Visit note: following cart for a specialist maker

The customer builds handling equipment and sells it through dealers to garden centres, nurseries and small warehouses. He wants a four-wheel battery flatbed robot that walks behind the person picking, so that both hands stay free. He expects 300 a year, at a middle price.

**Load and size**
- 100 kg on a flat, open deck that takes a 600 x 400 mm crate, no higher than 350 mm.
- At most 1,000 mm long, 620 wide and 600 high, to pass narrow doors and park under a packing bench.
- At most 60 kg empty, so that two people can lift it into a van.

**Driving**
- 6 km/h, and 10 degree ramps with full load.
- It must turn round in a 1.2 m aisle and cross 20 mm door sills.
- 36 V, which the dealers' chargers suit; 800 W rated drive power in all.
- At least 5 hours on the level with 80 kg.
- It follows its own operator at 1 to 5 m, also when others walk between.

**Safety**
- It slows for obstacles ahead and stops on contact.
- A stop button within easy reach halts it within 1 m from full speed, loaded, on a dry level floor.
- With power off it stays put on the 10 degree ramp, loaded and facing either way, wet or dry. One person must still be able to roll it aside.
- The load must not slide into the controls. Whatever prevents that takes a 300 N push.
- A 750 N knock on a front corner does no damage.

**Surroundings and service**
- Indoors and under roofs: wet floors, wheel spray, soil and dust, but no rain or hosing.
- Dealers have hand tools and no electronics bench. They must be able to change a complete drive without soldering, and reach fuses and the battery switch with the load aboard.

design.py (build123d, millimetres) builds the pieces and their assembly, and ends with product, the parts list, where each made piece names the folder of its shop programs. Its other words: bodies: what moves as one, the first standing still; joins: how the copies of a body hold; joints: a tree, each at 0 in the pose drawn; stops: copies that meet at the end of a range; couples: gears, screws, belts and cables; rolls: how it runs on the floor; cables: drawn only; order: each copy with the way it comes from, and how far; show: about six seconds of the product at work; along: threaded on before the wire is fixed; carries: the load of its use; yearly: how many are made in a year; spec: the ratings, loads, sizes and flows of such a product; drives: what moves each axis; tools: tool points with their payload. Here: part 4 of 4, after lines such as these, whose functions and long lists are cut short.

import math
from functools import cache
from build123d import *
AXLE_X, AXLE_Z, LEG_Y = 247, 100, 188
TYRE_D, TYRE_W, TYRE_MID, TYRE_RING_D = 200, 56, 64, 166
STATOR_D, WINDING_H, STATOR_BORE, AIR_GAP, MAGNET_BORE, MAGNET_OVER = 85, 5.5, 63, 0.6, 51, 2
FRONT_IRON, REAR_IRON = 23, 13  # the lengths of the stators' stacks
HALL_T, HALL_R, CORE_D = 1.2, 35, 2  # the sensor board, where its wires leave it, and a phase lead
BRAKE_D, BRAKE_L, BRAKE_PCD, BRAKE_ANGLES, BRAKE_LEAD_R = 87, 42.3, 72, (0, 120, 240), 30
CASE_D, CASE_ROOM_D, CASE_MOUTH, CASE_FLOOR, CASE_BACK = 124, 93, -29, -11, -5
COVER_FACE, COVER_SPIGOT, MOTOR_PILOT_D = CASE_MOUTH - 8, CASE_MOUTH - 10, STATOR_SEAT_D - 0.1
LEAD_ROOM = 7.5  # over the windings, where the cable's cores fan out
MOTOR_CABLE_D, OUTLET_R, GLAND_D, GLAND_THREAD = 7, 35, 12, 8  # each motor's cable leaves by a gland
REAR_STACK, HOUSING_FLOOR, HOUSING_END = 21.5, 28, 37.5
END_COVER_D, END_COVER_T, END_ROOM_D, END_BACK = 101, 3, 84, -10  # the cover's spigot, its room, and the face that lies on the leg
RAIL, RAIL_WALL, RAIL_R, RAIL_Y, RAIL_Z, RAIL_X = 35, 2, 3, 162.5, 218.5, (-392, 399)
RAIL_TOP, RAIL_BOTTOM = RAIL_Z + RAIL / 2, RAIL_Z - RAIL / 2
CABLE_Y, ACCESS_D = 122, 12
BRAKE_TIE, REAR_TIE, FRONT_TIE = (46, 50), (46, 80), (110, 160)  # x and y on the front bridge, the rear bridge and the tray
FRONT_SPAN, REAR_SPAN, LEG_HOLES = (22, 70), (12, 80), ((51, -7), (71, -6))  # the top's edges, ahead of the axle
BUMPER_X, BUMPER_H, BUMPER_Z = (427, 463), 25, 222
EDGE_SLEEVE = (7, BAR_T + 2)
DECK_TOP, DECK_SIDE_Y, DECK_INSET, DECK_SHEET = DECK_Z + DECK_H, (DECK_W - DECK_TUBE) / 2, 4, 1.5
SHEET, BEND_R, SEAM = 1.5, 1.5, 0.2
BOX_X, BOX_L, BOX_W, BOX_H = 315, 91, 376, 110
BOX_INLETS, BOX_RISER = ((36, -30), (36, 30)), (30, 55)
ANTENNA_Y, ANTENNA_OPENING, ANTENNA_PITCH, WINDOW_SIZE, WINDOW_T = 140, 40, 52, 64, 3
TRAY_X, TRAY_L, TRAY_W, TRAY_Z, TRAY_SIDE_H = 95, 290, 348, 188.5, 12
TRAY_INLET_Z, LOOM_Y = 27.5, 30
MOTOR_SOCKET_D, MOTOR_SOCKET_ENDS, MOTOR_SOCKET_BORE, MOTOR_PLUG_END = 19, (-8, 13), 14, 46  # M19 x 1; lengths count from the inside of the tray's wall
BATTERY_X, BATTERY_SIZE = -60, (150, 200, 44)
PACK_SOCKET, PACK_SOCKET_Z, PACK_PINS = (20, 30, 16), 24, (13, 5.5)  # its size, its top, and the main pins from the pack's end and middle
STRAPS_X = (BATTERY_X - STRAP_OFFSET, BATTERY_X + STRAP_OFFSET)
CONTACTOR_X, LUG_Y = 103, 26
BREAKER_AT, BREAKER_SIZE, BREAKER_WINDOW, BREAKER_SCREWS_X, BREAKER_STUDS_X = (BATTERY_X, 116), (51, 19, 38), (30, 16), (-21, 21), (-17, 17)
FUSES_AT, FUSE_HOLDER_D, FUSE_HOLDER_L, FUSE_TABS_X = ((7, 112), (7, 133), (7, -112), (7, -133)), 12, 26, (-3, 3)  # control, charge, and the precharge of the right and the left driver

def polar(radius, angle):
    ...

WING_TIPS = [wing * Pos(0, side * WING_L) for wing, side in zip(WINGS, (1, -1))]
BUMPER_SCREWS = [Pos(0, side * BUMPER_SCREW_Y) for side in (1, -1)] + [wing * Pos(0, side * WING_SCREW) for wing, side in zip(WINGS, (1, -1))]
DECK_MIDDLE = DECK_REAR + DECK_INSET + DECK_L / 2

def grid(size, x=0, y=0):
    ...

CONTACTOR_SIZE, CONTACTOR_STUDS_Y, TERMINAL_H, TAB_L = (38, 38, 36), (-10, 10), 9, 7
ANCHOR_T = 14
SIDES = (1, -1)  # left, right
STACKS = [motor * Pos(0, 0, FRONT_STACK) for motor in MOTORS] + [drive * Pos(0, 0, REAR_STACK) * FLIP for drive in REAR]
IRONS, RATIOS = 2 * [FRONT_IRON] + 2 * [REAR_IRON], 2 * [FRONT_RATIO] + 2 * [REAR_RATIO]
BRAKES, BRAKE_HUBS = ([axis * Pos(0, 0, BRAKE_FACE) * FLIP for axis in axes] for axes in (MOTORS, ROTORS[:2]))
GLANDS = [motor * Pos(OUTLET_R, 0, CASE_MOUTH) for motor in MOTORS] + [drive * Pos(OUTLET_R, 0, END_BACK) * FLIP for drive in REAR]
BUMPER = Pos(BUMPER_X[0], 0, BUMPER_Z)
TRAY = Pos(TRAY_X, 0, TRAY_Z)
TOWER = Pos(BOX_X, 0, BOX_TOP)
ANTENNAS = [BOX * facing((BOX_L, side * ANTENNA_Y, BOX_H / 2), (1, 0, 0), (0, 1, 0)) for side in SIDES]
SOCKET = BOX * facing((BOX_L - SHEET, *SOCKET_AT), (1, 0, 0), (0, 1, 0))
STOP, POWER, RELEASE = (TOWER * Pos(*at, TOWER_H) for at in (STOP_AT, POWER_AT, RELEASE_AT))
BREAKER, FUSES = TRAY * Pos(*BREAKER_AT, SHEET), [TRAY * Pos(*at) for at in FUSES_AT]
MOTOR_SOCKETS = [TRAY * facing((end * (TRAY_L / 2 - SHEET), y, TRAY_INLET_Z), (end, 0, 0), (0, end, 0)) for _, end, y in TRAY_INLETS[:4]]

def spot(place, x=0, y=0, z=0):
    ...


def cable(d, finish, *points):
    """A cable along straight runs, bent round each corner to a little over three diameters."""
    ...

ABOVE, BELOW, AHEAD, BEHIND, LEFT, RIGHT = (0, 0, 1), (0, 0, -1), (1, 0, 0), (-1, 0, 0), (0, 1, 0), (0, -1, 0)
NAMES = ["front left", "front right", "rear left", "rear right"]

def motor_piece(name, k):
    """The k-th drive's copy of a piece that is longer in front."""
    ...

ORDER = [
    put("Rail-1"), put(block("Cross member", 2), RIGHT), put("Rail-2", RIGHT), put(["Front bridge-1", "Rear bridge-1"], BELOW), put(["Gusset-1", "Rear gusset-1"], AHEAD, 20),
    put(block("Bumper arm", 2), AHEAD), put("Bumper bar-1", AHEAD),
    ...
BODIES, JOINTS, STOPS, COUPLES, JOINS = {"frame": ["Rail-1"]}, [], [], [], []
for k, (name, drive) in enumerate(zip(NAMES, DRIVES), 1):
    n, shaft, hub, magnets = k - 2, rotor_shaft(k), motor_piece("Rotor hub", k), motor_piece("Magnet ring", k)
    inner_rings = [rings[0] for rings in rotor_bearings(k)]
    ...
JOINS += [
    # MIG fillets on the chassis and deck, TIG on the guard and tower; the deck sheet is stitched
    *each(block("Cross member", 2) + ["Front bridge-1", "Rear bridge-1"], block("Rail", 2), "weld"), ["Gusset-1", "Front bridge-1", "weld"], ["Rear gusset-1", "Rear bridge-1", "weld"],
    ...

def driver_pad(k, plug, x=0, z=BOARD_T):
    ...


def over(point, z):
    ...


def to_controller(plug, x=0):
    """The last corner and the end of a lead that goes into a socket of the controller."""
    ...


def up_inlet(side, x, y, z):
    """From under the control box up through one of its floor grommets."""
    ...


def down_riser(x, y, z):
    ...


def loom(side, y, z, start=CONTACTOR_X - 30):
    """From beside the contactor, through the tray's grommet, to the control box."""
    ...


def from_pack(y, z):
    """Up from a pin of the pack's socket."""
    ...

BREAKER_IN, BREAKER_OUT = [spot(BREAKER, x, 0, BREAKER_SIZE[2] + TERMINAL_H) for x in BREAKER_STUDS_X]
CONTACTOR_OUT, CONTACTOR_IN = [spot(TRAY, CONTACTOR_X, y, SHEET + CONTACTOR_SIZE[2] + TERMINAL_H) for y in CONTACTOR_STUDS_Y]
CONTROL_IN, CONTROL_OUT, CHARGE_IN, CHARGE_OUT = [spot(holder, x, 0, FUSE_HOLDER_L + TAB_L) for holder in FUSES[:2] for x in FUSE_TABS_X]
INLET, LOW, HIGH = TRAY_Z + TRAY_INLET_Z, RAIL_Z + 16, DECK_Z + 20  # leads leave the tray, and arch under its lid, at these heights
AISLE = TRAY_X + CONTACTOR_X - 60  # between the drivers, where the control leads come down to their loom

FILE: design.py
# Rails: 36 V (42 V at most) from the battery's protection board, through its plug and the 40 A breaker, which is also the isolator; 25 A rated and 40 A peak, on 4 mm2.
#   36 V drive: breaker, contactor, XT60 plug of each driver board, 20 A peak each; it never leaves the tray. The board makes its own 12 V, 5 V and 3.3 V.
#   36 V control: tapped behind the breaker, through a 5 A fuse beside it to the controller's 3 A fuse and the power button; the controller makes 5 V, 1.5 A, and 3.3 V.
#   36 V safe: 36 V control through one contact of the stop button and the controller's safety switch. It feeds the contactor coil (3 W), the precharge and the drivers' enable line.
#     The safety edge, the charger's plug, the watchdog and the processor each open that switch alone: the contactor opens, the gate drivers are blocked and the brakes set.
#     A second or more after the edge has stopped the robot, the processor may bridge it to back off at 0.2 m/s; a wire of the edge's own keeps the drivers from going ahead until it is free.
#   Precharge: from 36 V safe through a 22 ohm PTC, a core of each bus cable, a 5 A fuse in the tray's floor for each driver, and a diode on its board. The contactor closes after 0.4 s, on about 2 V; if that step is missing from the drivers' voltage, it has welded.
#   24 V brakes: 1.7 A from a converter on the controller, lowered to 12 V while running, through the stop button's other contact; 2 x 0.5 mm2 and a low-side switch for each brake.
#     Whichever of these opens, the coils' current dies against a 24 V suppressor across them, so that the brakes bite in 28 ms; the watchdog adds 30 ms at most.
#     The release button lifts both brakes while it is held, with no processor between, and the stop button overrides it. Driving ends at 32 V, which leaves half an hour of release in a flat pack.
#     At each start the drivers pull against the brakes, which finds a workshop knob that was left open.
# Motors: each on one channel of its side's driver, 9.5 A rated and 26 A peak, by one sheathed cable (3 x 1.5 mm2, and six Hall and thermistor wires) that ends in a plug outside the tray.
#   The socket's tail goes to the driver's Mega-Fit and PH plugs.
#   The peak is for turning. Each driver draws 18 A from the battery at most, so that the robot slows in a loaded corner and does not trip the pack.
#   Braking returns up to 7 A, of the 15 that the pack takes. The charger stops at 41 V, which leaves 50 Wh of room; from 42 V the drivers brake into the windings, and a suppressor on each bridges the change.
# Drivers: CAN, enable, ahead and precharge from the controller. Scanner and both anchors: 5 V and a serial line each.
#   The scanner sees one level plane ahead, so the robot reverses and turns on the spot at 0.3 m/s at most, with its buzzer on.
# Charge socket: 41 V, 3 A, by a plug on the controller and the supply loom to the charge port of the battery's protection board, which keeps the socket dead without a charger.
CABLES = [
    cable(4.5, "red rubber", *from_pack(PACK_PINS[1], HIGH), over(BREAKER_IN, HIGH), BREAKER_IN),
    cable(4.5, "red rubber", BREAKER_OUT, over(BREAKER_OUT, HIGH), over(CONTACTOR_IN, HIGH), CONTACTOR_IN),
    cable(4.5, "red rubber", BREAKER_OUT, over(BREAKER_OUT, HIGH - 6), over(CONTROL_IN, HIGH - 6), CONTROL_IN),
    cable(2.4, "red rubber", CONTROL_OUT, over(CONTROL_OUT, LOW), [AISLE, LOOM_Y + 3, LOW], *loom(1, 3, 4), *to_controller("supply", -2)),
    cable(2.4, "black rubber", *from_pack(-PACK_PINS[1], LOW), *loom(1, -1, 4), *to_controller("supply", 2)),
    cable(4, "black rubber", *from_pack(0, LOW + 14), over(CHARGE_IN, LOW + 14), CHARGE_IN),
    cable(4, "black rubber", CHARGE_OUT, over(CHARGE_OUT, LOW + 8), [AISLE + 5, LOOM_Y - 4, LOW + 4], *loom(1, -4, 0), *to_controller("supply")),
    cable(4.5, "black rubber", spot(SOCKET, z=-12), spot(SOCKET, z=-40), *to_controller("charge")),
    cable(3, "grey rubber", spot(TRAY, CONTACTOR_X + CONTACTOR_SIZE[0] / 2 - 6, -CONTACTOR_SIZE[1] / 2, TRAY_INLET_Z + 4), *loom(-1, 2, 4, TRAY_L / 2 - 14), *to_controller("contactor")),
    cable(3, "black rubber", [BUMPER_X[0] - EDGE_SLEEVE[1], 0, BUMPER_Z], [RAIL_X[1] + 4, 0, BUMPER_Z], [RAIL_X[1] + 4, 0, RAIL_BOTTOM - 6], [BOX_X + BOX_INLETS[1][0] + 4, BOX_INLETS[1][1] - 3, RAIL_BOTTOM - 6], up_inlet(1, 4, -3, RAIL_Z)[1], *to_controller("edge")),
    cable(4, "grey rubber", spot(STOP, 4.4, 6.66, -34), spot(STOP, 4.4, 6.66, -70), *down_riser(-3, -2, 50), *to_controller("stop")),
    cable(4, "grey rubber", spot(POWER, z=-37), spot(POWER, z=-60), *down_riser(-2, 3, 30), *to_controller("power")),
    cable(3, "grey rubber", spot(RELEASE, z=-37), spot(RELEASE, z=-55), *down_riser(3, 3, 60), *to_controller("release")),
    cable(3, "black rubber", spot(TOWER, BOX_RISER[0] + 3, 19.3, 15), *down_riser(3, -2, 15), *to_controller("scanner"))]
for k, side in enumerate(SIDES):
    hand, front, rear = ("left", "right")[k], "AB"[k], "BA"[k]
    outlet, rear_outlet = (lambda z, gland=gland: spot(gland, z=z) for gland in GLANDS[k::2])
    front_socket, rear_socket = MOTOR_SOCKETS[k::2]
    brake_lead = lambda z: spot(BRAKES[k], -BRAKE_LEAD_R, 0, BRAKE_L + z)
    fuse = spot(FUSES[3 - k], z=FUSE_HOLDER_L)  # of this driver's precharge; its two cores run from the bus plug and back
    y, tied, bend, sweep_r = side * CABLE_Y, TRAY_X + FRONT_TIE[0], LEG_Y + 17, 24  # the motor cables turn on this radius, in loops that let their plugs be drawn
    under, on_bridge, tie_y, tie_z = TRAY_Z - MOTOR_CABLE_D / 2, RAIL_BOTTOM + MOTOR_CABLE_D / 2, side * BRAKE_TIE[1], RAIL_BOTTOM + 1.5
    loop, loop_y, gap = spot(front_socket, z=MOTOR_PLUG_END + sweep_r), y - side * 2 * sweep_r, (TRAY_X + TRAY_L / 2 + 5, AXLE_X + FRONT_SPAN[0])
    knee = rear_outlet(2 * sweep_r)
    middle, over_coils = (knee[2] + on_bridge) / 2, REAR_STACK - REAR_IRON - WINDING_H
    CABLES += [
        cable(MOTOR_CABLE_D, "black rubber", outlet(COVER_SPIGOT - LEAD_ROOM - CASE_MOUTH), outlet(bend - LEG_Y - CASE_MOUTH), [tied, side * bend, under], [tied, loop_y, under], [gap[0], loop_y, under - 4],
              [gap[1] - 4, loop_y, INLET], [loop[0], loop_y, INLET], loop, spot(front_socket, z=MOTOR_PLUG_END)),
        cable(MOTOR_CABLE_D, "black rubber", rear_outlet(END_BACK - over_coils), knee, [38 - AXLE_X, *knee[1:]], [38 - AXLE_X, knee[1], middle], [-AXLE_X - 20, side * REAR_TIE[1], middle],
              [-AXLE_X - 20, side * REAR_TIE[1], on_bridge], [REAR_SPAN[1] - AXLE_X, side * REAR_TIE[1], on_bridge], spot(rear_socket, z=MOTOR_PLUG_END + sweep_r + 10), spot(rear_socket, z=MOTOR_PLUG_END)),
        *[cable(2.4, "red rubber", spot(front_socket, across, 0, MOTOR_SOCKET_ENDS[0]), corner := spot(front_socket, across, 0, MOTOR_SOCKET_ENDS[0] - 8), over(corner, LOW),
                over(driver_pad(k, f"motor {front}", pin), LOW), driver_pad(k, f"motor {front}", pin)) for across, pin in ((-3, -5.7), (0, 0), (3, 5.7))],
        cable(3, "grey rubber", spot(front_socket, 0, 4, MOTOR_SOCKET_ENDS[0]), spot(front_socket, 0, 4, MOTOR_SOCKET_ENDS[0] - 14), over(driver_pad(k, f"hall {front}"), LOW), driver_pad(k, f"hall {front}")),
        cable(MOTOR_CABLE_D, "black rubber", spot(rear_socket, z=MOTOR_SOCKET_ENDS[0]), spot(rear_socket, z=-sweep_r), [TRAY_X + STRAPS_X[0] + 10, y + side * 14, INLET], [TRAY_X + BATTERY_X, y + side * 14, INLET],
              [TRAY_X + STRAPS_X[1], y + side * 14, HIGH - 3], over(driver_pad(k, f"motor {rear}"), HIGH - 3), driver_pad(k, f"motor {rear}")),
        cable(3, "grey rubber", driver_pad(k, f"motor {rear}"), over(driver_pad(k, f"motor {rear}"), LOW - 4), over(driver_pad(k, f"hall {rear}"), LOW - 4), driver_pad(k, f"hall {rear}")),
        *[cable(CORE_D, "grey rubber", *[spot(stack, *polar(HALL_R, a), iron + WINDING_H + HALL_T + lift) for a, lift in ((95, 0), (60, 2), (30, 2), (0, 2))]) for stack, iron in zip(STACKS[k::2], IRONS[k::2])],
        cable(4.5, "red rubber", CONTACTOR_OUT, over(CONTACTOR_OUT, HIGH - 5), over(driver_pad(k, "battery", 3.6), HIGH - 5), driver_pad(k, "battery", 3.6)),
        cable(4.5, "black rubber", *from_pack(-PACK_PINS[1], HIGH - 10), over(driver_pad(k, "battery", -3.6), HIGH - 10), driver_pad(k, "battery", -3.6)),
        cable(4.5, "grey rubber", driver_pad(k, "bus"), over(driver_pad(k, "bus"), LOW), *loom(side, side * 4, 0, CONTACTOR_X + 5), *to_controller(f"bus {hand}")),
        cable(3, "red rubber", driver_pad(k, "bus"), over(driver_pad(k, "bus"), LOW + 10), over(fuse, LOW + 10), fuse),
        cable(3, "red rubber", brake_lead(0), brake_lead(22), [gap[1] - 12, tie_y, under - 10], [gap[1] - 12, tie_y, tie_z], [AXLE_X + FRONT_SPAN[1] + 5, tie_y, tie_z],
              *up_inlet(side, 4.5, side * 2, RAIL_BOTTOM + 8), *to_controller(f"brake {hand}")),
        cable(3.5, "grey rubber", spot(ANTENNAS[k], z=-SHEET - ANCHOR_T), spot(ANTENNAS[k], z=-40), *to_controller(f"anchor {hand}"))]

BLACK, SILVER = "#26282b paint", "aluminium"


def made(name, material, finish, **more):
    return {name: {"folder": name.lower().replace(" ", "_"), "material": material, "finish": finish, **more}}


def thread(d, pitch, start, end, male=False):
    return {"male": male, "d": d, "pitch": pitch, "from": list(start), "to": list(end)}


def unit(name, material, finish, grams, **more):
    return {"bought": name, "material": material, "finish": finish, "grams": grams, **more}


def dark(name):
    return {"bought": name, "finish": "blackened steel"}


FRONT_MOTOR = "frameless torque motor 85 x 23, bore 51, 2.4 N m, Hall sensors"
MOTOR = "frameless torque motor 85 x 13, bore 51, 1.4 N m, Hall sensors"
BRAKE = "spring-applied brake 4 N m, 24 V 20 W, bore 10, 87 x 42.3, flange, with dust ring, rear lead and latching hand release"
RING_BALLS = "sealed ball bearing 61818-2RS, 90 x 115 x 13"
STOP_BUTTON = "emergency stop button 16 mm, 30 mm head, twist release, 2 NC"
POWER_BUTTON = "panel push button 19 mm, latching, flush, 5 A, lit 12 V"
RELEASE_BUTTON = "panel push button 19 mm, momentary, flush, 5 A"
CHARGE_SOCKET = "GX aviation connector, 16 mm panel socket, 4 pins, 125 V, 5 A"
MOTOR_SOCKET = "motor connector M19, sealed panel socket, rear mount, keyed, 3 x 30 A and 6 x 2 A, 60 V"
MAIN_BREAKER = "hydraulic-magnetic circuit breaker and isolating switch 40 A 80 V DC, one pole, sealed rocker, M5 studs"
FUSE_HOLDER = "sealed panel fuse holder M12 with ceramic fuse 5 x 20, 5 A, 125 V DC, 4.8 mm tabs"
SPEED = round(math.degrees(6e6 / 3600 / (TYRE_D / 2)))  # 6 km/h

product = {
    "name": "Four-wheel flatbed following robot",
    "yearly": 300,
    "pieces": {
        **{n: p for name in ("Rail", "Cross member", "Gusset", "Rear gusset", "Bumper arm", "Deck pad", "Box pad", "Deck side left", "Deck side right", "Deck end", "Deck rib", "Deck bearer", "Guard plate")
           for n, p in made(name, "mild steel S235", BLACK).items()},
        **{n: p for name in ("Deck sheet", "Belly tray", "Control box", "Front panel", "Tower front", "Tower side left", "Tower side right", "Tower hatch") for n, p in made(name, "steel DC01", BLACK).items()},
        **{n: p for name in ("Front bridge", "Rear bridge", "Bumper bar", "Guard post", "Guard bar") for n, p in made(name, "structural steel S355", BLACK).items()},
        **made("Battery strap", "steel DC01", "zinc steel"), **made("Battery pad", "foam", "black foam"), **made("Side pad", "foam", "black foam"),
        **made("Tray lid", "ABS V0", "black plastic"), **made("Lid gasket", "foam", "black foam"),
        **made("Antenna window", "ASA", "black plastic"), **made("Scanner window", "acrylic", "#1a1014 plastic"),
        **made("Rim", "aluminium A356", "polished aluminium"), **made("Dish", "aluminium A356", "black paint"),
        **made("Rotor hub", "aluminium 6061-T6", SILVER), **made("Front rotor hub", "aluminium 6061-T6", SILVER),
        **made("Front rotor shaft", "case-hardening steel 16MnCr5", "steel"), **made("Rear rotor shaft", "case-hardening steel 16MnCr5", "steel"),
        **made("Gear case", "aluminium A356", SILVER), **made("Gear cover", "aluminium 6061-T6", SILVER), **made("Motor housing", "aluminium A356", SILVER), **made("Brake cap", "aluminium 3003-H14", SILVER),
        **made("Wheel shaft", "alloy steel 42CrMo4", "blackened steel"), **made("Spur gear", "alloy steel 42CrMo4", "steel"), **made("Front hub", "steel C45", "zinc steel"),
        **made("Hub housing", "aluminium A356", "black paint"), **made("End cover", "aluminium 6061-T6", "black paint"), **made("Planet", "case-hardening steel 16MnCr5", "steel"), **made("Planet pin", "alloy steel 42CrMo4", "steel"),
        **made("Pillar", "steel C45", "blackened steel"), **made("Stub axle", "alloy steel 42CrMo4", "steel"), **made("Rear hub", "steel C45", "zinc steel"),
        **made("Ring gear", "alloy steel 42CrMo4", "blackened steel"), **made("Driver board", "FR4", "green plastic"), **made("Controller board", "FR4", "green plastic"),

        "Tyre": unit("solid rubber tyre 200 x 50, 8 inch scooter size, 56 over its walls, for a split rim of 116", "rubber NR", "black rubber", 1150),
        "Stator": unit(MOTOR, "laminated silicon steel", "steel", 164.2), "Windings": unit(MOTOR, "copper, potted", "copper", 168), "Hall board": unit("Hall sensor board of the 85 mm motors, 3 latches and a thermistor, 5 V", "glass-epoxy board", "green plastic", 3.5),
        "Magnet ring": unit(MOTOR, "steel ring with neodymium magnets", "nickel", 120.4),
        "Front stator": unit(FRONT_MOTOR, "laminated silicon steel", "steel", 290.6), "Front windings": unit(FRONT_MOTOR, "copper, potted", "copper", 170),
        "Front magnet ring": unit(FRONT_MOTOR, "steel ring with neodymium magnets", "nickel", 191.2),
        "Brake body": unit(BRAKE, "mild steel S235", "black paint", 1110), "Brake disc": unit(BRAKE, "aluminium disc with linings", "black plastic", 40), "Brake knob": unit(BRAKE, "zinc alloy", "#d0142c paint", 35),
        "Brake hub": unit("hexagon hub of the 4 N m brake, bore 10 with keyway, 22 x 18", "steel C45", "steel", 46),
        **{f"{kind} bearing {part}": {"bought": f"BEARING {size}"} for kind, size in (("Rotor", 6001), ("Pinion", 6903), ("Shaft", 6203), ("Hub", 6202), ("Planet", 608)) for part in ("inner", "outer")},
        "Ring bearing inner": unit(RING_BALLS, "bearing steel", "ground steel", 115), "Ring bearing outer": unit(RING_BALLS, "bearing steel", "ground steel", 165),
        "Wave washer": unit("wave spring washer for bearing 6001, 27.6 x 23 x 0.3, 40 N", "spring steel", "bright steel", 0.43, flexible=True),
        "Battery": unit("lithium-ion battery pack 36 V 15 Ah, 10S3P 21700, with 40 A protection board, thermistor and XT90 2+2 socket", "cells in a shrink sleeve", "#1f5fb4 plastic", 2700),
        "Main breaker": unit(MAIN_BREAKER, "PBT-GF30", "black plastic", 62, threads=[thread(3, 0.5, (x, 0, 0), (x, 0, 6)) for x in BREAKER_SCREWS_X]), "Breaker rocker": unit(MAIN_BREAKER, "pa6", "black plastic", 2),
        "Fuse holder": unit(FUSE_HOLDER, "PBT-GF30", "black plastic", 7, threads=[thread(FUSE_HOLDER_D, 1, (0, 0, 0), (0, 0, 10), True)]),
        "Fuse holder nut": unit(FUSE_HOLDER, "pa6", "black plastic", 0.2, threads=[thread(FUSE_HOLDER_D, 1, (0, 0, 0), (0, 0, 3))]),
        "Motor socket": unit(MOTOR_SOCKET, "pa66", "black plastic", 12, threads=[thread(MOTOR_SOCKET_D, 1, (0, 0, 0), (0, 0, MOTOR_SOCKET_ENDS[1]), True)]),
        "Motor socket nut": unit(MOTOR_SOCKET, "nickel brass", "nickel", 3.4, threads=[thread(MOTOR_SOCKET_D, 1, (0, 0, 0), (0, 0, 3))]),
        "Motor plug": unit("motor connector M19, sealed cable plug with coupling ring, keyed, 3 x 30 A and 6 x 2 A, 60 V", "pa66", "black plastic", 20, threads=[thread(MOTOR_SOCKET_D, 1, (0, 0, 6), (0, 0, MOTOR_SOCKET_ENDS[1]))]),
        "Contactor": unit("DC contactor 60 A 60 V, coil 36 V 3 W, M5 studs", "PA6-GF30", "grey plastic", 140),
        "Laser scanner": unit("2D lidar 12 m, 360 degrees, 5 V 1 W, serial", "PC", "black plastic", 47),
        "Radio anchor": unit("UWB ranging radio module in a case, 5 V 0.6 W, serial", "ABS", "grey plastic", 38, threads=[thread(3, 0.5, (x, y, 0), (x, y, -9)) for x, y in grid((ANTENNA_PITCH, ANTENNA_PITCH))]),
        "Safety edge": unit("pressure-sensitive safety edge 25 x 36 x 560, two mitres of 20 degrees, 8.2 kohm, on its aluminium channel with M4 nuts", "aluminium channel, EPDM", "black rubber", 370,
                            threads=[thread(4, 0.7, spot(place), spot(place, 9)) for place in BUMPER_SCREWS]),
        "Stop button body": unit(STOP_BUTTON, "pa6", "black plastic", 5, threads=[thread(16, 1, (0, 0, -9.5), (0, 0, -0.5), True)]), "Stop button head": unit(STOP_BUTTON, "pa6", "#d0142c plastic", 6),
        "Stop button nut": unit(STOP_BUTTON, "pa6", "grey plastic", 1.5, threads=[thread(16, 1, (0, 0, -5.9), (0, 0, -2))]), "Stop button contacts": unit(STOP_BUTTON, "pa6", "grey plastic", 5),
        "Power button": unit(POWER_BUTTON, "stainless steel 304", "stainless steel", 25, threads=[thread(19, 1, (0, 0, 0), (0, 0, -16), True)]),
        "Power button nut": unit(POWER_BUTTON, "nickel brass", "nickel", 4.2, threads=[thread(19, 1, (0, 0, -2), (0, 0, -5))]),
        "Release button": unit(RELEASE_BUTTON, "stainless steel 304", "stainless steel", 25, threads=[thread(19, 1, (0, 0, 0), (0, 0, -16), True)]),
        "Release button nut": unit(RELEASE_BUTTON, "nickel brass", "nickel", 4.2, threads=[thread(19, 1, (0, 0, -2), (0, 0, -5))]),
        "Charge socket": unit(CHARGE_SOCKET, "zinc alloy, nickel plated", "nickel", 12, threads=[thread(16, 1, (0, 0, 0), (0, 0, 11.5), True)]),
        "Charge socket nut": unit(CHARGE_SOCKET, "brass, nickel plated", "nickel", 1.4, threads=[thread(16, 1, (0, 0, 2), (0, 0, 4))]),
        "Tray rivet nut": unit("blind rivet nut M4, flat head, sheet 0.5-3, steel", "zinc steel", "zinc steel", 1.38, threads=[thread(4, 0.7, (0, 0, -5.5), (0, 0, -10))]),
        "Rail plug": unit("tube end plug or cap, plug for tube 35 x 35 x 1-2.5", "polyethylene", "black plastic", 6.3),
        "Hole plug": unit("hole plug 12 mm, flat head 15.5, panel 0.8 to 3.2", "pa66", "black plastic", 0.64, flexible=True),
        **{name: unit("cable tie 3.6 x 140, nylon, 180 N", "pa66", "black plastic", 0.3, flexible=True) for name in ("Front cable tie", "Rear cable tie", "Brake lead tie")},
        "Cable gland": {"bought": "GLAND M12", "finish": "black plastic"},
        "Socket cap": unit("push-on dust cap for a GX16 socket", "rubber", "black rubber", 1.6),
        "Loom grommet": unit("easy-fit rubber grommet, tapered lip, hole 25, bore 19, panel 1.5", "rubber", "black rubber", 2.6, flexible=True),
        "Lead grommet": unit("slit rubber grommet, tapered lip, hole 12, bore 3.2, panel 1.2", "rubber", "black rubber", 1, flexible=True),
        "Tray spacer": unit("aluminium spacer M4, 8 x 10", "aluminium", SILVER, 1),
        "Hub washer": unit("heavy washer DIN 7349 M8, 21 x 4, zinc steel", "mild steel", "zinc steel", 9.1),
        "Planet shim": unit("shim ring DIN 988 8 x 14 x 0.5", "spring steel", "steel", 0.4),
        "Shaft key": unit("parallel key DIN6885 A 5 x 5 x 16, steel C45", "steel C45", "bright steel", 2.9), "Brake key": unit("parallel key DIN6885 A 3 x 3 x 14, steel C45", "steel C45", "bright steel", 0.94),
        "Rotor key": unit("parallel key DIN6885 A 5 x 5 x 12, steel C45", "steel C45", "bright steel", 2.1),
        "Circlip": unit("shaft circlip DIN 471 17 x 1, groove 16.2 x 1.1", "spring steel", "blackened spring steel", 0.83, flexible=True),
        "Brake circlip": unit("shaft circlip DIN 471 10 x 1, groove 9.6 x 1.1", "spring steel", "blackened spring steel", 0.4, flexible=True),
        "Lid washer": {"bought": "NYLON M4"}, "Lid screw": dark("ISO7380 M4x16"),
        "Dowel": {"bought": "ISO2338 5x16"}, "Stud": {"bought": "STUD M4x12"}, "Standoff": {"bought": "STANDOFF M3x8"},
        "Box nut": {"bought": "CLINCH M6"}, "Cover nut": {"bought": "CLINCH M4"}, "Scanner nut": {"bought": "CLINCH M3"}, "Stud nut": {"bought": "ISO10511 M4"}, "Hub nut": {"bought": "ISO7040 M8"},
        "Hub bolt": dark("ISO4017 M8x16"), "Wheel screw": dark("ISO4762 M6x12"), "Drive screw": dark("ISO4762 M6x20"), "Cover screw": dark("ISO4762 M4x8"), "Tray screw": dark("ISO4762 M4x25"),
        "Window screw": dark("ISO7380 M3x12"), "Rim screw": dark("ISO10642 M4x12"), "Bumper screw": {"bought": "ISO7380 M4x16"}, "Deck screw": {"bought": "ISO4762 M5x8"}, "Box screw": {"bought": "ISO4762 M6x16"},
        "Board screw": {"bought": "ISO4762 M3x6"}, "Scanner screw": {"bought": "ISO4762 M3x8"}, "Case screw": {"bought": "ISO4762 M5x20"}, "Motor screw": {"bought": "ISO4762 M4x50"},
        "Brake screw": dark("ISO4762 M4x50"), "Cap screw": {"bought": "ISO7380 M3x6"}, "Pillar screw": {"bought": "ISO10642 M6x25"}, "Ring screw": {"bought": "ISO10642 M3x16"},
        "End screw": {"bought": "ISO4762 M3x12"}, "Rear drive screw": dark("ISO4762 M6x30"), "Breaker screw": dark("ISO7380 M3x6")},
    "bodies": BODIES,
    "joins": JOINS,
    "joints": JOINTS,
    "stops": STOPS,
    "couples": COUPLES,
    # In front 2.4 N m rated and 6.7 peak times 5.67, at the rear 1.4 and 3.9 times 9, less the gears' losses; the drivers hold all four to the rear's figures.
    # All four motors brake electrically. Without power the two front brakes hold 45 N m; 10 degrees of slope at full load ask 26, and a grip of 0.3 facing down and 0.52 facing up.
    "drives": [{"joint": name, "by": [motor_piece("Stator", k), motor_piece("Magnet ring", k)], "rated": 12, "peak": 33, "speed": SPEED, "brake": k < 3} for k, name in enumerate(NAMES, 1)],
    "tools": [{"on": "Deck sheet-1", "at": [DECK_MIDDLE, 0, DECK_TOP + DECK_SHEET], "payload_kg": 100}],
    "rolls": {"along": AHEAD, "wheels": [[name, f"Tyre-{k}"] for k, name in enumerate(NAMES, 1)]},
    "carries": [{"on": ["Deck sheet-1"], "newtons": 1000}],
    "cables": CABLES,
    "order": ORDER,
    "show": [{"move": {"roll": 700}, "seconds": 2}, {"move": {"roll": 1100}, "seconds": 1.5}, {"move": {"roll": 700}, "seconds": 2.5}],
    "spec": {"size": [880, 560, 511], "grams": 48000, "volts": 36, "watts": 800,
             "loads": [{"on": "Guard bar-1", "newtons": 300, "way": AHEAD}, {"on": "Bumper bar-1", "newtons": 750, "way": BEHIND, "at": spot(BUMPER * WING_TIPS[0], y=-2)}]},
}
